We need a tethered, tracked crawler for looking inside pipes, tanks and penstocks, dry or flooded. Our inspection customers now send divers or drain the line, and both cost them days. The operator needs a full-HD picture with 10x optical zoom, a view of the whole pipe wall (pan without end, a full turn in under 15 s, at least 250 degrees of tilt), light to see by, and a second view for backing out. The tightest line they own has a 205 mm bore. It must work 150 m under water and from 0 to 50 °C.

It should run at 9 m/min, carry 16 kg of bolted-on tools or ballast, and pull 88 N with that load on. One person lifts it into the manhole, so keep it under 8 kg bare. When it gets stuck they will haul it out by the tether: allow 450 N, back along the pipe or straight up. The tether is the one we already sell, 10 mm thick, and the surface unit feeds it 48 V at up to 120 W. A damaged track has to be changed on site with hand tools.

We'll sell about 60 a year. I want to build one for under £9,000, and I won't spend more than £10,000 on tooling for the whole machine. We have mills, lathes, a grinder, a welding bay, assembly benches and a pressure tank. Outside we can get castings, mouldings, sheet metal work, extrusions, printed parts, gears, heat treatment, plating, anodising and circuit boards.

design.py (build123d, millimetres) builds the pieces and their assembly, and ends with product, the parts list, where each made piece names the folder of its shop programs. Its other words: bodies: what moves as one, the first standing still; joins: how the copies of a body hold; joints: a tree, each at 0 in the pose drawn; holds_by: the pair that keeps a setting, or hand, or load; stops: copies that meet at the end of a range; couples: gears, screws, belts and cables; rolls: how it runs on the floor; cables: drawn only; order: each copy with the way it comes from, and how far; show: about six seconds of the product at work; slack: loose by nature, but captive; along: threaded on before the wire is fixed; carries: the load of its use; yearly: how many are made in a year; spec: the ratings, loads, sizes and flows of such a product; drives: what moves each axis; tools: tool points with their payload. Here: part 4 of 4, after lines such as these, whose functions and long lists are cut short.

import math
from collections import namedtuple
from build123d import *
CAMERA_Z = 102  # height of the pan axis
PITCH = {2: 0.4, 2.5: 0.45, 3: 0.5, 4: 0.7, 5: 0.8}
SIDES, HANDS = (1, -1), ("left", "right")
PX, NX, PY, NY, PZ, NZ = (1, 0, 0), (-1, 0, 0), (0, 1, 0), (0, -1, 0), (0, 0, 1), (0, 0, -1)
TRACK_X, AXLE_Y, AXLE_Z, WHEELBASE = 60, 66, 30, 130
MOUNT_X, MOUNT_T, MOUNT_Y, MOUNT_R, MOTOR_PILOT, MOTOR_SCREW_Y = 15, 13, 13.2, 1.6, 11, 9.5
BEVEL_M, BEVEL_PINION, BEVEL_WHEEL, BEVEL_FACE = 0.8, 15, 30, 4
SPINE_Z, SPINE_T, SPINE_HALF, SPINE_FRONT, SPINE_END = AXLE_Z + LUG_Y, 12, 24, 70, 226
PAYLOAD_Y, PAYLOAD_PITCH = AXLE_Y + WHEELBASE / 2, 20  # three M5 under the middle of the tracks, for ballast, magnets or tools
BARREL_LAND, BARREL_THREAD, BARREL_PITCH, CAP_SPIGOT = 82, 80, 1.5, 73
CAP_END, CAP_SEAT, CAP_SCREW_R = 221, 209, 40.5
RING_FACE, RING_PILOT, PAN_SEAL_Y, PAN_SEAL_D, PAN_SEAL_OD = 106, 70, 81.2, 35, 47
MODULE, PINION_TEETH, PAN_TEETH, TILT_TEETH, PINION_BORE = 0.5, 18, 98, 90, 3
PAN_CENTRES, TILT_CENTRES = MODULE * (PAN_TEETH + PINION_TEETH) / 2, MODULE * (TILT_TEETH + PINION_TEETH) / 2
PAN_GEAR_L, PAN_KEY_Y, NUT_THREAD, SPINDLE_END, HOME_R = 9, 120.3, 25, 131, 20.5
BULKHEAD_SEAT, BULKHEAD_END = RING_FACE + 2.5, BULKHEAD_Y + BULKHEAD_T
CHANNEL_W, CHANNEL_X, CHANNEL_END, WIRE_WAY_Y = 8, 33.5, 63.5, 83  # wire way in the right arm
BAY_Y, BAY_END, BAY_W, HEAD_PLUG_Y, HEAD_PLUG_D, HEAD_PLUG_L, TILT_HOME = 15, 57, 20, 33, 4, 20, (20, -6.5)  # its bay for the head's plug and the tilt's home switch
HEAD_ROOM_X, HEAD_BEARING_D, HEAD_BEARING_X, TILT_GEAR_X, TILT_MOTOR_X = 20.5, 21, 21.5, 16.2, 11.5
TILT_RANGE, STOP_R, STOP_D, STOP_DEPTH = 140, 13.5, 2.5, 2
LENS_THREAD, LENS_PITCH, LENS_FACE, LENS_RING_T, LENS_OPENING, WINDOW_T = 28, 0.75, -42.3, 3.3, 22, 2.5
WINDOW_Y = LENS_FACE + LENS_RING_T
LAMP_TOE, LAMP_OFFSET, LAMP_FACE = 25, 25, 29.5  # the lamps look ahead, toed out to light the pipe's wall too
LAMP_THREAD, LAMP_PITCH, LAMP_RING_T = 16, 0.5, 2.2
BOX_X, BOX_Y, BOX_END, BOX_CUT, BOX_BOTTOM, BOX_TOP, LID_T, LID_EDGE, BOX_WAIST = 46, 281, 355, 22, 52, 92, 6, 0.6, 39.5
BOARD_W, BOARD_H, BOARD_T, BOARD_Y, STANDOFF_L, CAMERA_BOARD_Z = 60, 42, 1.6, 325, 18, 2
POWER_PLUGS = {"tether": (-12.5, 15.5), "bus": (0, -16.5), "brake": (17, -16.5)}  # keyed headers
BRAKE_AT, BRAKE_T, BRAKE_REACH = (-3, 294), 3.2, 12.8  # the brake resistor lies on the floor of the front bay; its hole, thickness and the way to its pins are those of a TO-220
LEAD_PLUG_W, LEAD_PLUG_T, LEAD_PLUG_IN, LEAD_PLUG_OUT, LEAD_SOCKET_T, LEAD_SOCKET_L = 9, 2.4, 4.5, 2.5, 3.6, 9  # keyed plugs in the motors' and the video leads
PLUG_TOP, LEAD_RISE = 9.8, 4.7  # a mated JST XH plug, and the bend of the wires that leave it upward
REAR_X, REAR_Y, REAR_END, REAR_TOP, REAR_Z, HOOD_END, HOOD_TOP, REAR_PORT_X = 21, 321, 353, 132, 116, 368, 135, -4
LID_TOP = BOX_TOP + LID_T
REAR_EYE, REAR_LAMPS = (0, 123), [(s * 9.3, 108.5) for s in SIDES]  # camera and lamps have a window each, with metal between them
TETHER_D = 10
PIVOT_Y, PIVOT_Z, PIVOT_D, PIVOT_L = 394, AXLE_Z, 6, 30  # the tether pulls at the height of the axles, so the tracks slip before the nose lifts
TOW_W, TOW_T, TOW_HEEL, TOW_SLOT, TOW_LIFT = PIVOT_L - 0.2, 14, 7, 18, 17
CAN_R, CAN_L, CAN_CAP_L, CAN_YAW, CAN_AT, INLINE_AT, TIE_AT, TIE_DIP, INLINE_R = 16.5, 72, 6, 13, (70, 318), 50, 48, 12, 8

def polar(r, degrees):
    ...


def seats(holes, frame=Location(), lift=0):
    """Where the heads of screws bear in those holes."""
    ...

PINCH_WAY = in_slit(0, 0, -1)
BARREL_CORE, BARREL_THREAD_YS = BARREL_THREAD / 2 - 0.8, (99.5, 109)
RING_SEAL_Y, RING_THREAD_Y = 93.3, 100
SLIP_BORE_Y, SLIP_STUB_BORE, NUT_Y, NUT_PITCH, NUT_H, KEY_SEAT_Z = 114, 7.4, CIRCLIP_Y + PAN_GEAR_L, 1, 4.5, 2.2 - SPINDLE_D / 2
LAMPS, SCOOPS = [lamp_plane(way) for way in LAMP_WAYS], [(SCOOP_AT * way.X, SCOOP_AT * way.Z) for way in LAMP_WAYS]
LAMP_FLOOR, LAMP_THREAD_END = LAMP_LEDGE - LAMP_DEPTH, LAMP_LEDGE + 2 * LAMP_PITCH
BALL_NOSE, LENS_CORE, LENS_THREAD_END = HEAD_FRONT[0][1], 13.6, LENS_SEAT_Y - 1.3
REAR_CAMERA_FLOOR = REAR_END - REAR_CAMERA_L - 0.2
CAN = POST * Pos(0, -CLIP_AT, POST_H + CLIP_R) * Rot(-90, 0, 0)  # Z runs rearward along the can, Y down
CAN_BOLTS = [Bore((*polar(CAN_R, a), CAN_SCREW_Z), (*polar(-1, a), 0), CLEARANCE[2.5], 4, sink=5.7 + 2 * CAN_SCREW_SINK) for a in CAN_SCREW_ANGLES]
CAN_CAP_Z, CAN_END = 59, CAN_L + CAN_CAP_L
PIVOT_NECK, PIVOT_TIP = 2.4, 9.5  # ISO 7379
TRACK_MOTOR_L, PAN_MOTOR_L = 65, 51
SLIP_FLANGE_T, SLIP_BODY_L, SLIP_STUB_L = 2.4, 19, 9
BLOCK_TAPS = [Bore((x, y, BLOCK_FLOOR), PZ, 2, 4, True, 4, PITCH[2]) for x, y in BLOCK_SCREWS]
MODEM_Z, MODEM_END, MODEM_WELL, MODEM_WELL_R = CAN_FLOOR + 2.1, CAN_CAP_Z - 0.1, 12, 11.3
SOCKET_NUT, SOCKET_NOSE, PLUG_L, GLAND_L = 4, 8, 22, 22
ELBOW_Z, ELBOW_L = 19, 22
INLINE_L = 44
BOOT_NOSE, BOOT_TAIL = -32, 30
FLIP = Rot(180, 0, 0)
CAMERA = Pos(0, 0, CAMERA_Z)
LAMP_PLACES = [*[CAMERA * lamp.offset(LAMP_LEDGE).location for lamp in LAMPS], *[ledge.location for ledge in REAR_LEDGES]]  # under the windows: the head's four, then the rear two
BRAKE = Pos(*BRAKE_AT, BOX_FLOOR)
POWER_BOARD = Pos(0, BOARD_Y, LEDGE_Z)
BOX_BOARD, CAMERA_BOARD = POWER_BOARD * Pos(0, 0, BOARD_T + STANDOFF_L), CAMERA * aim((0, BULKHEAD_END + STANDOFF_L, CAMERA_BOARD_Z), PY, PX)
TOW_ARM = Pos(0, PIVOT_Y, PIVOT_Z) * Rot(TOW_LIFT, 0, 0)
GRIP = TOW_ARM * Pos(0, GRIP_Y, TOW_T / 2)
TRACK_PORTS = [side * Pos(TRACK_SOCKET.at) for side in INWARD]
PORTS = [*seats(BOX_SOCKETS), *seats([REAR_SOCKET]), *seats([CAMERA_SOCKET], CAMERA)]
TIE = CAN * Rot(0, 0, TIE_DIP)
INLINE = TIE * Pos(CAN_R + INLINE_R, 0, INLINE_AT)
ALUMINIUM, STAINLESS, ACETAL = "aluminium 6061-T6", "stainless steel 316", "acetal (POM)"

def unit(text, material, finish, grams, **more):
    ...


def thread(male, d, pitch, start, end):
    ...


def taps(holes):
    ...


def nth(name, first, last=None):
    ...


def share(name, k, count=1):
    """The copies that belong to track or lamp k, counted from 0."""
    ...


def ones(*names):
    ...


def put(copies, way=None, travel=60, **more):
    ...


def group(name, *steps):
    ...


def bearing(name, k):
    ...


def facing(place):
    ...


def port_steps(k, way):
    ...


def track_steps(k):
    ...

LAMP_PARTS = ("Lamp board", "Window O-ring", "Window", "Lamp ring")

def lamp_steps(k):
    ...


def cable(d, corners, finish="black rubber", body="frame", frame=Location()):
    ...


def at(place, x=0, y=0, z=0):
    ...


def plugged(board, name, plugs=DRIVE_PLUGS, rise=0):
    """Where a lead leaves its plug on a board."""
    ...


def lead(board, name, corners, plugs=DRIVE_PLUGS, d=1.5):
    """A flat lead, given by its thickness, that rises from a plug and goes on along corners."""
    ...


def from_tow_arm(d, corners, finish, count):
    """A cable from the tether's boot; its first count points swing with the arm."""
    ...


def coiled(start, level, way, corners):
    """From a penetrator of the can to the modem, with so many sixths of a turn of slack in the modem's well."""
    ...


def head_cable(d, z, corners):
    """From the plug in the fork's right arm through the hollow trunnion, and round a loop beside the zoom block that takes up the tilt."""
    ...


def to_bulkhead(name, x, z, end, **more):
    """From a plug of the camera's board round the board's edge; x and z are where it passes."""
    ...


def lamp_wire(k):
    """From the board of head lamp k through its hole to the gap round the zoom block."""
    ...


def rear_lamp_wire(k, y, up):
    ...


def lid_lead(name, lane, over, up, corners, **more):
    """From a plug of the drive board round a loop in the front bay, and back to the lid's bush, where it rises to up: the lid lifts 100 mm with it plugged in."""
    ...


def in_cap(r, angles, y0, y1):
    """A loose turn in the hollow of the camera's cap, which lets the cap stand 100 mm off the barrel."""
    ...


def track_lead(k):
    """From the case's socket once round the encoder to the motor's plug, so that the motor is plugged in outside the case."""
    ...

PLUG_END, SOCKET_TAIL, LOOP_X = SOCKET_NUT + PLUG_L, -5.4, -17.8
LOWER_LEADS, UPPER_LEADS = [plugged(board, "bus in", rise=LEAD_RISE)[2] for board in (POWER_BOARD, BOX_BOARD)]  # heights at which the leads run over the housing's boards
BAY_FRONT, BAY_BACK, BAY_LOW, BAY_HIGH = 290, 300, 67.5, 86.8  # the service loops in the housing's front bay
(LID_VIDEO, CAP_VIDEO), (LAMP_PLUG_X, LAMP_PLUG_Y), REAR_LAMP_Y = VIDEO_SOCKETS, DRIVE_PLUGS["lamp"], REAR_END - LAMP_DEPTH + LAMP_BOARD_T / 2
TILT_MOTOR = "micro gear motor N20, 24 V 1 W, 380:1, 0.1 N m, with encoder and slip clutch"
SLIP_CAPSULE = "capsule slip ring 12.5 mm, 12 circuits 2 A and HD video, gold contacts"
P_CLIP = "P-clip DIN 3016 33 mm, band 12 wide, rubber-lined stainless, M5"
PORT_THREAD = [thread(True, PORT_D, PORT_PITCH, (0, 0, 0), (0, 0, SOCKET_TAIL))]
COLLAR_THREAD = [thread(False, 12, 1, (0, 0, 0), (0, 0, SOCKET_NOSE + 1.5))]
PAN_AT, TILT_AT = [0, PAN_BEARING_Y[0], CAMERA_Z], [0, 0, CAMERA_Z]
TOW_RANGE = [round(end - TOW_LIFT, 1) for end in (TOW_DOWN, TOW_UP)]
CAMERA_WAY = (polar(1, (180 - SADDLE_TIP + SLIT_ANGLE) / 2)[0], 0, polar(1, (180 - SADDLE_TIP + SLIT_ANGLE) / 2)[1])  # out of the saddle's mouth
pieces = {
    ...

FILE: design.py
    "Tilt motor shaft": unit(TILT_MOTOR, "steel", "steel", 1),
    "Bevel pinion": unit("bevel gear m 0.8, 15 teeth, hub 7 m5, bore 4 with flat, hardened", "case-hardening steel 16MnCr5", "steel", 5),
    "Bevel wheel": unit("bevel gear m 0.8, 30 teeth, bore 10, hardened", "case-hardening steel 16MnCr5", "steel", 13),
    "Sprocket pin": unit("slotted spring pin ISO 8752 3 x 24", "stainless spring steel 301", "stainless steel", 0.8, flexible=True),
    "Bevel wheel pin": unit("slotted spring pin ISO 8752 3 x 14", "stainless spring steel 301", "stainless steel", 0.5, flexible=True),
    "Idler bush": unit("flanged plain bush 10 x 12 x 10, flange 18, plastic", ACETAL, "dark grey plastic", 0.7),
    "Wire bush": unit("flanged cable bush 11 x 9 x 7.5, nylon", "PA6", "black plastic", 0.3),
    "Circlip": unit("two-turn spiral retaining ring for a bore of 42, 1.75 thick, for the DIN 472 groove 44.5 x 1.85", "spring steel", "blackened steel", 5.5, flexible=True),
    "Pivot screw": unit("shoulder screw 6 x 30, M5, ISO 7379, stainless", STAINLESS, "stainless steel", 10.4, threads=[thread(True, 5, PITCH[5], (0, 0, -PIVOT_NECK), (0, 0, -PIVOT_TIP))]),
    "Pan key": unit("parallel key DIN6885 A 3 x 3 x 6", "steel C45", "steel", 0.4),
    "Tilt key": unit("parallel key DIN6885 A 2 x 2 x 8", "steel C45", "steel", 0.2),
    "Lock nut": unit("hex lock nut M25x1, 30 across flats, 4.5 high", "brass", "nickel", 11, threads=[thread(False, NUT_THREAD, NUT_PITCH, (0, 0, 0), (0, 0, NUT_H))]),
    "Standoff": unit("male-female hexagon standoff M3 x 18 + 6, 5.5 across flats", "brass", "nickel", 3.9,
                     threads=[thread(True, 3, PITCH[3], (0, 0, -0.75), (0, 0, -6)), thread(False, 3, PITCH[3], (0, 0, STANDOFF_L), (0, 0, STANDOFF_L - 6))]),
    "Slip ring stator": unit(SLIP_CAPSULE, "PC", "black plastic", 9),
    "Slip ring rotor": unit(SLIP_CAPSULE, "PC", "black plastic", 3),
    "Home switch": unit("Hall switch M5, 5 to 24 V, open collector", STAINLESS, "stainless steel", 2, threads=[thread(True, 5, PITCH[5], (0, 0, 0), (0, 0, -7.5))]),
    "Tilt switch": unit("Hall switch in a flat case 4 x 3 x 1.5, 3 to 24 V, open collector", "PC", "black plastic", 0.1),
    "Head connector": unit("nano circular connector pair 4 x 20, 16 ways 1 A, keyed, with latch", "PC", "black plastic", 1),
    "Lead plug": unit("crimp plug, 6 ways 2 A, pitch 1.5, keyed, with friction lock", "PA6", "white plastic", 0.2),
    "Video socket": unit("wire-to-wire socket, 6 ways 2 A, pitch 1.5, keyed", "PA6", "white plastic", 0.4),
    "Brake resistor": unit("thick-film power resistor TO-220, 15 ohm 50 W, insulated base", "PPS-GF40", "black plastic", 2),
    "Zoom block": unit("zoom camera block, full HD 1920 x 1080, 10x optical, 12 V 3 W", "PC", "black plastic", 70, threads=taps(BLOCK_TAPS)),
    "Rear camera": unit("miniature camera 9.5 mm, 1920 x 1080, 12 V 0.8 W", "PC", "black plastic", 3),
    "Tether modem": unit("potted tether modem and video switch, 48 V 2 W, a keyed socket at each end", "PC", "black plastic", 26),
    "Lens window": unit("sapphire window 27 x 2.5", "glass", "clear", 5.7),
    "Window": unit("toughened glass window 15 x 2, lapped to +0/-0.05", "glass", "clear", 0.9),
    "Socket": unit("wet-mate bulkhead socket, 8 ways 5 A, keyed, 7/16-20 UNF with face seal", STAINLESS, "stainless steel", 14,
                   threads=[*PORT_THREAD, thread(True, 12, 1, (0, 0, SOCKET_NUT), (0, 0, SOCKET_NUT + SOCKET_NOSE))]),
    "Track socket": unit("wet-mate flange socket, 8 ways 5 A, keyed, spigot 11 with O-ring, for two M2.5", STAINLESS, "stainless steel", 20,
                         threads=[thread(True, 12, 1, (0, 0, SOCKET_NUT), (0, 0, SOCKET_NUT + SOCKET_NOSE))]),
    "Plug": unit("wet-mate plug, 8 ways 5 A, keyed, with locking collar", ACETAL, "black plastic", 9, threads=COLLAR_THREAD),
    "Elbow plug": unit("wet-mate elbow plug, 8 ways 5 A, keyed, with locking collar", ACETAL, "black plastic", 11, threads=COLLAR_THREAD),
    "Penetrator": unit("cable penetrator 7/16-20 UNF with face seal and bend guard", STAINLESS, "black plastic", 11, threads=PORT_THREAD),
    "Tether connector": unit("wet-mate in-line connector pair, 8 ways 5 A, keyed, with locking collar", ACETAL, "black plastic", 22),
    "Bonded seal": unit("bonded seal M5, 5.7 x 9 x 1, nitrile, 400 bar", STAINLESS, "stainless steel", 0.2),
    "P-clip band": unit(P_CLIP, STAINLESS, "stainless steel", 15),
    "P-clip liner": unit(P_CLIP, "rubber CR", "black rubber", 3),
    "Tether boot": unit("moulded tether termination 16 x 62 with an 11 square neck, polyurethane on a potted steel core, 2 kN", "polyurethane", "#d8d8d0 plastic", 14),
    "Cable tie": unit("cable tie 4.8 x 200, nylon, 220 N", "PA6", "black plastic", 1.2, flexible=True),
}
pieces["Barrel"]["threads"] = [thread(False, BARREL_THREAD, BARREL_PITCH, *[(0, y, 0) for y in BARREL_THREAD_YS])]
pieces["Pan housing"]["threads"] = [thread(True, BARREL_THREAD, BARREL_PITCH, (0, RING_THREAD_Y, 0), (0, RING_FACE, 0))]
pieces["Fork"]["threads"] = [thread(True, NUT_THREAD, NUT_PITCH, (0, NUT_Y, 0), (0, SPINDLE_END, 0))]
pieces["Head front shell"]["threads"] = [
    thread(False, LENS_THREAD, LENS_PITCH, (0, BALL_NOSE, 0), (0, LENS_THREAD_END, 0)),
    *[thread(False, LAMP_THREAD, LAMP_PITCH, *[lamp.offset(level).origin for level in (LAMP_FACE, LAMP_THREAD_END)]) for lamp in LAMPS],
]
pieces["Lamp ring"]["threads"] = [thread(True, LAMP_THREAD, LAMP_PITCH, (0, 0, 0), (0, 0, LAMP_RING_T))]
pieces["Lens ring"]["threads"] = [thread(True, LENS_THREAD, LENS_PITCH, (0, 0, 0), (0, 0, LENS_RING_T))]

product = {
    "name": "Tracked pipe inspection crawler",
    "yearly": 60,
    "pieces": pieces,
    "bodies": {
        "frame": ["Spine-1"],
        **{f"{tag} drive": [*share("Drive shaft", k), *share("Bevel wheel", k), *share("Bevel wheel pin", k), *share("Sprocket", k, 2), *share("Sprocket pin", k, 2), *share("Axle excluder", k, 2),
                            *share("Axle bearing inner ring", k, 2)] for k, tag in enumerate(HANDS)},
        **{f"{tag} motor": [*share("Track motor shaft", k), *share("Bevel pinion", k), *share("Bevel bearing inner ring", k)] for k, tag in enumerate(HANDS)},
        **{f"{tag} idler": [*share("Idler", k), *share("Idler bush", k, 2)] for k, tag in enumerate(HANDS)},
        "pan": [
            *ones("Fork", "Cover O-ring", "Drive trunnion", "Wire trunnion", "Trunnion O-ring", "Tilt key", "Tilt gear", "Stop pin", "Pan gear", "Pan key", "Home magnet", "Lock nut", "Inner spacer",
                  "Slip ring rotor", "Slip ring O-ring", "Seal sleeve", "Sleeve O-ring", "Tilt switch", "Head connector"),
            *nth("Trunnion screw", 1, 2), *nth("Arm cover", 1, 2), *nth("Cover screw", 1, 10), *nth("Pan bearing inner ring", 1, 2), *nth("Tilt bearing inner ring", 1, 2),
        ],
        "pan motor": ones("Pan motor shaft", "Pinion", "Pinion set screw"),
        "head": [
            *ones("Head front shell", "Head rear shell", "Head O-ring", "Tilt motor", "Motor strap", "Zoom block", "Zoom bracket", "Lens window", "Lens O-ring", "Lens ring"),
            *[copy for name in ("Tilt bearing outer ring", "Seal washer", "Tilt seal", "Shell dowel", "Strap screw", "Zoom block screw", "Zoom bracket screw") for copy in nth(name, 1, 2)],
            "Home magnet-2", *nth("Shell screw", 1, 4), *[copy for name in LAMP_PARTS for copy in nth(name, 1, len(LAMPS))],
        ],
        "tilt motor": ["Tilt motor shaft-1", "Pinion-2", "Pinion set screw-2"],
        "tow arm": [*ones("Tow arm", "Pivot screw", "Pivot washer", "Pivot nut", "Tether boot", "Tether clamp"), *nth("Tether clamp screw", 1, 4)],
    },
    # Screws, the lock nut and the windows' rings are set with medium thread locker, which no join names; the glue joins are retaining compound and epoxy, heat-conducting under the lamps' boards
    # Seal faces are anodised with the rest; the spine, the sockets and the wet screws are laid in with barrier paste against galvanic attack
    "joins": [
        *[[f"Track belt-{k}", f"Belt carcass-{k}", "overmould"] for k in (1, 2)],
        *[[f"Axle seal-{k}", f"Track {('housing', 'cover')[k % 2]}-{(k + 1) // 2}", "press"] for k in range(1, 5)],
        *[[f"{name}-{k}", f"{into}-{(k + 1) // 2}", "press"] for k in range(1, 5)
          for name, into in (("Axle bearing inner ring", "Drive shaft"), ("Sprocket pin", "Drive shaft"), ("Idler bush", "Idler"), ("Case dowel", "Track housing"))],
        *[[f"{name}-{k}", into, "press"] for k in (1, 2)
          for name, into in (("Tilt bearing outer ring", "Head front shell-1"), ("Tilt seal", "Head front shell-1"), ("Shell dowel", "Head front shell-1"), ("Bevel wheel pin", f"Drive shaft-{k}"))],
        *[[f"Bevel bearing {ring} ring-{k}", f"{into}-{k}", "press"] for k in (1, 2) for ring, into in (("outer", "Motor mount"), ("inner", "Bevel pinion"))],
        ["Pan seal-1", "Pan housing-1", "press"], ["Stop pin-1", "Fork-1", "press"], ["Home magnet-1", "Pan gear-1", "glue"], ["Tilt gear-1", "Tilt bearing inner ring-1", "glue"],
        ["Home magnet-2", "Head rear shell-1", "glue"], ["Tilt switch-1", "Fork-1", "glue"], ["Rear camera-1", "Rear camera body-1", "glue"],
        ["Video socket-1", "Housing lid-1", "glue"], ["Video socket-2", "Rear cap-1", "glue"],
        *[[f"Lamp board-{k + 1}", "Head front shell-1" if k < len(LAMPS) else "Rear camera body-1", "glue"] for k in range(len(LAMP_PLACES))],
        *[[f"Axle excluder-{k}", f"Sprocket-{k}", "press"] for k in range(1, 5)],
        *[[f"Lead plug-{k}", into, "press"] for k, into in enumerate(nth("Track motor", 1, 2) + nth("Video socket", 1, 2), 1)],
        ["P-clip liner-1", "Termination can-1", "clamp"], ["Cable tie-1", "Termination can-1", "tie"], ["Cable tie-1", "Tether connector-1", "tie"],
    ],
    # Zoom and focus move inside the bought block, and the idlers' axles slide only while the belts are set; neither is listed
    "joints": [
        *[joint for s, tag in zip(SIDES, HANDS) for joint in (
            {"name": f"{tag} track", "type": "hinge", "on": "frame", "moves": f"{tag} drive", "at": [s * TRACK_X, AXLE_Y, AXLE_Z], "axis": PX},
            {"name": f"{tag} motor", "type": "hinge", "on": "frame", "moves": f"{tag} motor", "at": [s * TRACK_X, AXLE_Y + MOUNT_X + MOUNT_T, AXLE_Z], "axis": PY},
            {"name": f"{tag} idler", "type": "hinge", "on": "frame", "moves": f"{tag} idler", "at": [s * TRACK_X, AXLE_Y + WHEELBASE, AXLE_Z], "axis": PX},
        )],
        {"name": "pan", "type": "hinge", "on": "frame", "moves": "pan", "at": PAN_AT, "axis": PY},
        {"name": "pan motor", "type": "hinge", "on": "frame", "moves": "pan motor", "at": [0, BULKHEAD_END, CAMERA_Z - PAN_CENTRES], "axis": PY},
        {"name": "tilt", "type": "hinge", "on": "pan", "moves": "head", "at": TILT_AT, "axis": PX, "range": [-TILT_RANGE, TILT_RANGE]},  # the encoder's limits; the stop pin meets its slot's ends just beyond
        {"name": "tilt motor", "type": "hinge", "on": "head", "moves": "tilt motor", "at": [TILT_MOTOR_X, TILT_CENTRES, CAMERA_Z], "axis": PX},
        {"name": "tow arm", "type": "hinge", "on": "frame", "moves": "tow arm", "at": [0, PIVOT_Y, PIVOT_Z], "axis": PX, "range": TOW_RANGE, "holds_by": "load", "slack": True},  # a free bail: it follows the tether, and lies on its lower stop without it
    ],
    "stops": [{"joint": "tow arm", "at": end, "between": ["Tow arm-1", "Tow lug-1"]} for end in TOW_RANGE],
    "couples": [
        *[couple for k, tag in enumerate(HANDS) for couple in (
            {"follows": f"{tag} motor", "drive": f"{tag} track", "ratio": SIDES[k] * BEVEL_WHEEL / BEVEL_PINION, "between": share("Bevel pinion", k) + share("Bevel wheel", k)},
            *[{"follows": f"{tag} idler", "drive": f"{tag} track", "between": [*share("Idler", k), sprocket], "belt": f"Track belt-{k + 1}"} for sprocket in share("Sprocket", k, 2)],
        )],
        {"follows": "pan motor", "drive": "pan", "ratio": -PAN_TEETH / PINION_TEETH, "between": ["Pinion-1", "Pan gear-1"]},
        {"follows": "tilt motor", "drive": "tilt", "ratio": TILT_TEETH / PINION_TEETH, "between": ["Pinion-2", "Tilt gear-1"]},
    ],
    "rolls": {"along": NY, "wheels": [[f"{tag} track", *share("Sprocket", k, 2)] for k, tag in enumerate(HANDS)]},  # it runs on the belts round these wheels
    "drives": [
        *[{"joint": f"{tag} track", "by": share("Track motor", k) + share("Track motor shaft", k), "rated": 1.7, "peak": 3, "speed": 340} for k, tag in enumerate(HANDS)],
        {"joint": "pan", "by": ones("Pan motor", "Pan motor shaft"), "rated": 1.25, "peak": 1.5, "speed": 30},
        {"joint": "tilt", "by": ones("Tilt motor", "Tilt motor shaft"), "rated": 0.4, "peak": 0.48, "speed": 28},
    ],
    "tools": [{"on": "Spine-1", "at": [0, PAYLOAD_Y, SPINE_Z], "payload_kg": 16}, {"on": "Lens window-1", "at": [0, WINDOW_Y, CAMERA_Z], "payload_kg": 0}],
    # A payload bolts to the M5 holes of the spine or of the outer plates. The full pull of 88 N needs its weight, or magnets, for grip; these options are left off
    "carries": [{"on": ["Spine-1"], "newtons": 157}, {"on": nth("Outer side plate", 1, 2), "newtons": 157}],
    # Rails: 48 V 2.5 A from the tether, whose stop button on the topside controller cuts it -> boot -> connector -> whip -> modem in the can -> pale lead -> power board (2 A fuse).
    #   24 V 4 A (on two contacts) and 12 V 1 A from the power board's converters, with the RS-485 pair -> bus lead -> drive board -> 1 A and 0.75 A fuses -> camera lead -> camera board;
    #   3.3 V on each of these two. Each camera's video runs on a screened pair of its own from socket to socket, past the boards, to the modem; it has a plug in the cap and one under the lid.
    # Power board: when the hauled tracks lift the 24 V rail to 26.5 V, a chopper that the rail itself feeds switches in the brake resistor (15 ohm, 47 W at most, brake lead).
    # Drive board: left and right track motor and their encoders (H-bridges A and B, 1.41 A limit, track leads), the two rear LEDs in series (LED driver, 0.5 A), rear camera (12 V).
    # Camera board: pan motor and encoder (bridge A, 0.24 A limit), pan home switch (12 V); through the slip ring and the plug in the fork's right arm: tilt motor and encoder
    #   (bridge B, 0.11 A limit), tilt home switch (on the encoder's 3.3 V, output to the sensor plug), the four head LEDs in series (LED driver, 0.5 A, one wire out and one back) and the zoom block (bus out).
    # Both boards take the bus in on a JST XH of 7 ways and pass it on, fused, on one of 6 ways, so that the two leads can't be swapped. They halt their motors when the data link drops.
    "cables": [
        from_tow_arm(TETHER_D, [at(GRIP, y=BOOT_TAIL), at(GRIP, y=BOOT_TAIL + 22), (-31, 660, 5), (-60, 760, 5)], "#dcd83a plastic", 1),
        from_tow_arm(6, [at(GRIP, y=BOOT_NOSE), at(GRIP, y=BOOT_NOSE - 26), (42, 428, 72), at(INLINE, z=INLINE_L / 2 + 34), at(INLINE, z=INLINE_L / 2)], "#d8d8d0 plastic", 2),
        cable(6.5, [(0, 0, -GLAND_L), (0, 0, -GLAND_L - 20), (38, -6, -GLAND_L - 20), (40, -8, -4), (CAN_R + INLINE_R, 0, 19), (CAN_R + INLINE_R, 0, INLINE_AT - INLINE_L / 2)], frame=TIE),
        cable(9, [at(CAN, z=CAN_END + GLAND_L), at(CAN, 0, 2, CAN_END + GLAND_L + 30), (-24, 445, 100), at(PORTS[2], z=PLUG_END + 24), at(PORTS[2], z=PLUG_END)], "#d8d8d0 plastic"),
        cable(6, [at(PORTS[4], z=PLUG_END), (-10, 273, 122), (-6, 273, 85), (2, 235, 85), (5, 235, 124), at(PORTS[3], z=PLUG_END + 8), at(PORTS[3], z=PLUG_END)]),  # its loop lets either plug be drawn
        *[cable(7, [at(p, ELBOW_L, 0, SOCKET_NUT + ELBOW_Z), (s * 23, 208, AXLE_Z), at(q, z=PLUG_END + 14), at(q, z=PLUG_END)]) for s, p, q in zip(SIDES, TRACK_PORTS, PORTS)],
        track_lead(0),
        track_lead(1),
        coiled(-SOCKET_TAIL, MODEM_Z + 3, 1, 8),
        coiled(CAN_END + SOCKET_TAIL, MODEM_END - 3, -1, 4),
        lead(POWER_BOARD, "tether", [(-12, 316, LOWER_LEADS), (-21.8, 316, LOWER_LEADS), (-21.8, BOX_END + SOCKET_TAIL, LOWER_LEADS)], POWER_PLUGS),
        lead(POWER_BOARD, "brake", [(20, BRAKE_AT[1], LOWER_LEADS), (20, *at(BRAKE, z=BRAKE_T / 2)[1:]), at(BRAKE, BRAKE_REACH, 0, BRAKE_T / 2)], POWER_PLUGS),
        lead(POWER_BOARD, "bus", [(0, 298.5, LOWER_LEADS), (0, 298.5, UPPER_LEADS), plugged(BOX_BOARD, "bus in", rise=LEAD_RISE), plugged(BOX_BOARD, "bus in")], POWER_PLUGS),
        *[lead(BOX_BOARD, name, [(s * 17, 297, UPPER_LEADS), at(p, z=SOCKET_TAIL - 10), at(p, z=SOCKET_TAIL)]) for s, name, p in zip(SIDES, ("motor a", "motor b"), PORTS)],
        *[lid_lead("lamp", -11.5 + s / 2, 333, (*riser, LID_TOP + 3), [rear_lamp_wire(k, y, -0.6) for y in (334.5, REAR_LAMP_Y)], plugs={"lamp": (LAMP_PLUG_X + s, LAMP_PLUG_Y)}, d=0.8)
          for k, (s, riser) in enumerate(zip(SIDES, ((-1.9, 333.3), (-2.65, 333.8))))],  # out to one rear lamp and back from the other
        lid_lead("bus out", -8.5, 339, (-2, 331.3, REAR_Z - 2), [(-2, REAR_Y - SOCKET_TAIL, REAR_Z - 2)]),
        lid_lead("sensor", -5.5, 336, (1, 329.5, REAR_EYE[1] + 1), [(1, REAR_CAMERA_FLOOR, REAR_EYE[1] + 1)]),
        cable(0.8, [rear_lamp_wire(k, y, 0.6) for k, y in ((1, REAR_LAMP_Y), (1, 335.5), (0, 335.5), (0, REAR_LAMP_Y))]),  # from lamp to lamp
        *[cable(1.5, [(x, end, z), (x, y, z), (x, y, at(LID_VIDEO)[2]), (lane, 326.5, at(LID_VIDEO)[2]), at(LID_VIDEO, pin, 0, -LEAD_SOCKET_L)])  # video of both cameras
          for x, y, z, end, lane, pin in ((-0.6, 332.5, REAR_Z + 1, REAR_Y - SOCKET_TAIL, -0.6, -2), (1.6, 333, REAR_EYE[1] - 1, REAR_CAMERA_FLOOR, 7, 2))],
        cable(1.5, [at(LID_VIDEO, z=LEAD_PLUG_OUT), (6, BAY_FRONT, at(LID_VIDEO)[2]), (6, BAY_FRONT, BAY_LOW), (8.5, BAY_BACK, BAY_LOW), (8.5, BAY_BACK, BAY_HIGH), (11, BAY_FRONT, BAY_HIGH),
                    (11, BAY_FRONT, BAY_LOW), (11, 320, BAY_LOW), (-19.5, 332, BAY_LOW), (-19.5, BOX_END + SOCKET_TAIL, BAY_LOW)]),  # and on between the boards to the tether's socket
        cable(1.5, [*[at(CAMERA, -12, y, z) for y, z in ((CAP_END + SOCKET_TAIL, 17), (208, 17), (208, 9))], at(CAP_VIDEO, z=-LEAD_SOCKET_L - 6), at(CAP_VIDEO, z=-LEAD_SOCKET_L)]),  # video
        cable(1.5, [at(CAP_VIDEO, z=LEAD_PLUG_OUT), at(CAP_VIDEO, z=12), *in_cap(29, range(270, 500, 45), 211, 196),
                    *[at(CAMERA, *corner) for corner in ((-14, 180, 27), (-12, BULKHEAD_END + 10, 27), (-1.5, BULKHEAD_END + 10, 2), (-1.5, BULKHEAD_END + 4, 2))]]),
        cable(2.5, [at(CAMERA, -8, CAP_END + SOCKET_TAIL, 20), at(CAMERA, -8, 206, 20), *in_cap(21, range(45, -200, -60), 205, 193), plugged(CAMERA_BOARD, "bus in", rise=22), plugged(CAMERA_BOARD, "bus in")]),
        cable(2.5, [plugged(CAMERA_BOARD, "motor a"), plugged(CAMERA_BOARD, "motor a", rise=20), at(CAMERA, 3, BULKHEAD_END + PAN_MOTOR_L - 3, 4 - PAN_CENTRES)]),
        to_bulkhead("motor b", -36, 2, (-2, BULKHEAD_END + 4, 0)),
        to_bulkhead("lamp", -34, -9, (-2, BULKHEAD_END + 4, -2)),
        to_bulkhead("bus out", 12, -23, (1, BULKHEAD_END + 4, -2)),
        to_bulkhead("sensor", 34, -2, (0.5, BULKHEAD_END + 6, HOME_R)),
        to_bulkhead("sensor", 34, -5, (2, BULKHEAD_END + 4, 1), d=0.6),  # output of the tilt switch, from the slip ring to pin 4
        cable(2.5, [(0, BULKHEAD_END - SLIP_BODY_L - SLIP_STUB_L, 0), (0, WIRE_WAY_Y, 0), (-36, 62.6, 0), (-36, HEAD_PLUG_Y + HEAD_PLUG_L, 0)], body="pan", frame=CAMERA),
        *[cable(0.6, [(-34.3, TILT_HOME[0] + 1.5, TILT_HOME[1] + z), (-34.3, 25, TILT_HOME[1] + z), (-35.2, 30, z), (-35.2, HEAD_PLUG_Y, z)], body="pan", frame=CAMERA)
          for z in (-1.2, 0, 1.2)],  # supply, ground and output of the tilt switch
        head_cable(1.5, 0.75, [(LOOP_X, 17, -12.25), (LOOP_X, 17, 20.5), (-8, 11, 20), (-5, 10, 17.5)]),
        head_cable(1.5, -0.75, [(LOOP_X, 19, -13.75), (LOOP_X, 19, -2), (-15.5, 23.5, 4.8)]),
        head_cable(1, 2, [(LOOP_X, 15, -11), (LOOP_X, 15, 19.5), (LOOP_X, 3, 19.5), (0, 3, 19.5), *lamp_wire(0)[::-1]]),
        head_cable(1, -2, [(LOOP_X, -10, -20), (0, -8, -20), *lamp_wire(2)[::-1]]),
        *[cable(1, corners, body="head", frame=CAMERA) for corners in (
            [*lamp_wire(0), *lamp_wire(1)[::-1]],
            [*lamp_wire(1)[:2], (LOOP_X, -4, 19), (LOOP_X, -17.5, 14), (LOOP_X, -17.5, -14), (LOOP_X, -4, -19), *lamp_wire(3)[1::-1]],
            [*lamp_wire(3), *lamp_wire(2)[::-1]],
        )],
    ],
    # Leads go in with the plugs and pieces that they end on; the slip ring's lead is drawn through the fork and plugged to the head's before the right cover goes on;
    # the leads of lid and cap are plugged in while these lie beside their openings, and the loops are stowed as they shut; only pieces are named
    "order": [
        *track_steps(0), *track_steps(1),
        group("zoom", put("Zoom block-1"), put("Zoom bracket-1", NZ, 15), put(nth("Zoom block screw", 1, 2), NZ, 15)),
        group("tilt motor", put(ones("Tilt motor", "Tilt motor shaft")), put("Pinion-2", PX, 12), put("Pinion set screw-2", NY, 10)),
        group("rear shell", put("Head rear shell-1"), put("Home magnet-2", NX, 10), put("@tilt motor", NY, 25), put("Motor strap-1", NY, 15), put(nth("Strap screw", 1, 2), NY, 20), put("Head O-ring-1", NY, 10)),
        group("head", put("Head front shell-1"), put(bearing("Tilt", 1), PX, 15), put(bearing("Tilt", 2), NX, 15), put("Seal washer-1", PX, 10), put("Seal washer-2", NX, 10),
              put("Tilt seal-1", PX, 10), put("Tilt seal-2", NX, 10),
              put("Tilt gear-1", path=[[-6.5, 0, 0], [0, 40, 0]]), put("@zoom", PY, 50), put(nth("Zoom bracket screw", 1, 2), PY, 30), *[step for k in range(len(LAMPS)) for step in lamp_steps(k)],
              put("Lens O-ring-1", NY, 10), put("Lens window-1", NY, 10), put("Lens ring-1", NY, 10), put(nth("Shell dowel", 1, 2), PY, 15), put("@rear shell", PY, 20), put(nth("Shell screw", 1, 4), PY, 35)),
        group("drive trunnion", put("Drive trunnion-1"), put("Tilt key-1", PY, 10)),
        group("wire trunnion", put("Wire trunnion-1"), put("Trunnion O-ring-1", PX, 15)),
        group("right cover", put("Arm cover-2"), put("Cover O-ring-1", PX, 10)),
        group("pan housing", put("Pan housing-1"), put(bearing("Pan", 1), PY, 40), put("Outer spacer-1", PY, 30), put("Inner spacer-1", PY, 30), put(bearing("Pan", 2), PY, 15),
              put("Circlip-1", PY, 10), put("Pan seal-1", NY, 15), put("Barrel O-ring-1", PY, 30)),
        group("pan gear", put("Pan gear-1"), put("Home magnet-1", PY, 10)),
        group("slip ring", put(ones("Slip ring stator", "Slip ring rotor")), put("Slip ring O-ring-1", NY, 10)),
        group("bulkhead", put("Pan bulkhead-1"), put(ones("Pan motor", "Pan motor shaft"), PY, 20), put(nth("Pan motor screw", 1, 2), NY, 35), put("Pinion-1", NY, 30), put("Pinion set screw-1", NZ, 15),
              put("@slip ring", PY, 35), put(nth("Slip ring screw", 1, 3), PY, 15), put("Home switch-1", PY, 15), put(nth("Standoff", 5, 8), PY, 15)),
        group("cap", put("Rear cap-1"), put("Cap O-ring-2", NY, 15), put("Cap O-ring-1", NY, 10), put("Socket-5", PY, 15), *port_steps(4, PY), put("Video socket-2", NY, 30), put("Lead plug-4", NZ, 8)),
        group("camera", put("Fork-1"), put("@head", NY, 80), put("@drive trunnion", PX, 25), put(nth("Trunnion screw", 1, 2), PX, 15), put("@wire trunnion", NX, 25), put("Stop pin-1", PX, 15),
              put("Arm cover-1", PX, 10), put(nth("Cover screw", 1, 5), PX, 15), put("Sleeve O-ring-1", PY, 55), put("Seal sleeve-1", PY, 55), put("@pan housing", PY, 60),
              put("Pan key-1", path=[[0, 0, -2.5], [0, 20, 0]]), put("@pan gear", PY, 20), put("Lock nut-1", PY, 10), put("@bulkhead", PY, 30), put(nth("Bulkhead screw", 1, 3), PY, 90),
              put(ones("Tilt switch", "Head connector"), NX, 10), put("@right cover", NX, 10), put(nth("Cover screw", 6, 10), NX, 15), put("Camera board-1", PY, 40), put(nth("Board screw", 5, 8), PY, 40),
              put("Barrel-1", PY, 100), put("@cap", PY, 20), put(nth("Cap screw", 1, 6), PY, 30)),
        group("rear camera", put("Rear camera body-1"), put("Socket-4", NY, 15), put("Rear camera-1", PY, 20), put(nth("Lamp board", 5, 6), PY, 10),
              put(nth("Window O-ring", 5, 7), PY, 10), put(nth("Window", 5, 7), PY, 10), put("Rear camera hood-1", PY, 10), put(nth("Hood screw", 1, 4), PY, 25)),
        group("lid", put("Housing lid-1"), put("Wire bush-1", PZ, 12), put("Foot O-ring-1", PZ, 10), put("@rear camera", PZ, 10), put(nth("Foot screw", 1, 4), NZ, 20),
              put("Video socket-1", NZ, 10), put("Lead plug-3", NY, 10)),
        group("electronics", put("Electronics housing-1"), put(nth("Socket", 1, 2), NY, 15), put("Socket-3", PY, 15), *port_steps(3, PY), put("Brake resistor-1", PZ, 40), put("Resistor screw-1", PZ, 45), put("Power board-1", PZ, 45),
              put(nth("Standoff", 1, 4), PZ, 50), put("Drive board-1", PZ, 20), put(nth("Board screw", 1, 4), PZ, 25), put("Lid O-ring-1", PZ, 10), put("@lid", PZ, 10), put(nth("Lid screw", 1, 4), PZ, 55)),
        group("can cap", put("Can cap-1"), put("Can O-ring-1", facing(CAN * FLIP), 15), put("Penetrator-2", facing(CAN), 10)),
        group("can", put("Termination can-1"), put("Penetrator-1", facing(CAN * FLIP), 10), put("Tether modem-1", facing(CAN), 70), put("@can cap", facing(CAN), 20),
              *[put(f"Can screw-{k}", facing(place), 12) for k, place in enumerate(seats(CAN_BOLTS, CAN), 1)], put(ones("P-clip band", "P-clip liner"), facing(CAN), 45)),
        group("bail", put("Tow lug-1"), put("Tow arm-1", facing(TOW_ARM * Rot(-90, 0, 0)), 40), put("Pivot screw-1", PX, 45), put("Pivot washer-1", NX, 15), put("Pivot nut-1", NX, 15)),
        group("tail", put("Tow frame-1"), put("@bail", PZ, 30), put(nth("Tow screw", 1, 2), NZ, 30), put("Can post-1", PZ, 10), put(nth("Post screw", 1, 2), NZ, 25),
              put("@electronics", PZ, 50), put(nth("Housing screw", 1, 4), NZ, 25)),
        put("Spine-1"), put(ones("Camera saddle", "Front cradle"), PZ, 10), put(nth("Saddle screw", 1, 4), NZ, 25),

        put("@tail", NZ, 30), put(nth("Frame screw", 1, 3), NZ, 25),
        put("@left track", PX, 50), put("@right track", NX, 50), put(nth("Lug screw", 1, 4), PZ, 25),
        put("@camera", CAMERA_WAY, 100), put("Clamp jaw-1", PX, 30), put("Index screw-1", PX, 12), put(nth("Pinch screw", 1, 2), tuple(-Vector(PINCH_WAY)), 25),
        put(nth("Plug", 1, 2), NY, 12), put("Plug-3", PY, 12), put("Plug-4", NY, 12), put("Plug-5", PY, 12),
        put("@can", PZ, 50), put("Clip screw-1", PZ, 50), put("Tether connector-1", PX, 30), put("Cable tie-1", in_place="tied"),
        put("Tether boot-1", facing(GRIP), 15), put("Tether clamp-1", facing(GRIP), 15), put(nth("Tether clamp screw", 1, 4), facing(GRIP), 30),
    ],
    "show": [
        {"light": True, "seconds": 0.4},
        {"move": {"roll": 250}, "seconds": 1.8},
        {"move": {"tilt": -80}, "seconds": 1},
        {"move": {"pan": 360}, "seconds": 2, "steady": True},
        {"move": {"tilt": 70}, "seconds": 1},
        {"move": {"tilt": 0, "roll": 350}, "seconds": 1},
    ],
    "spec": {
        "grams": 6800, "volts": 48, "watts": 120, "ip": 68, "depth_m": 150, "celsius": [0, 50], "use": "outdoor, wet",
        "loads": [
            {"on": "Tether boot-1", "newtons": 450, "way": (0, *polar(1, TOW_LIFT)), "at": list(at(GRIP, y=BOOT_TAIL))},
            {"on": "Tether boot-1", "newtons": 450, "way": PZ, "at": list(at(GRIP))},  # hauled up a manhole while caught in the pipe's mouth
            *[{"joint": f"{tag} track", "newton_metres": 3} for tag in HANDS],
        ],
    },
}
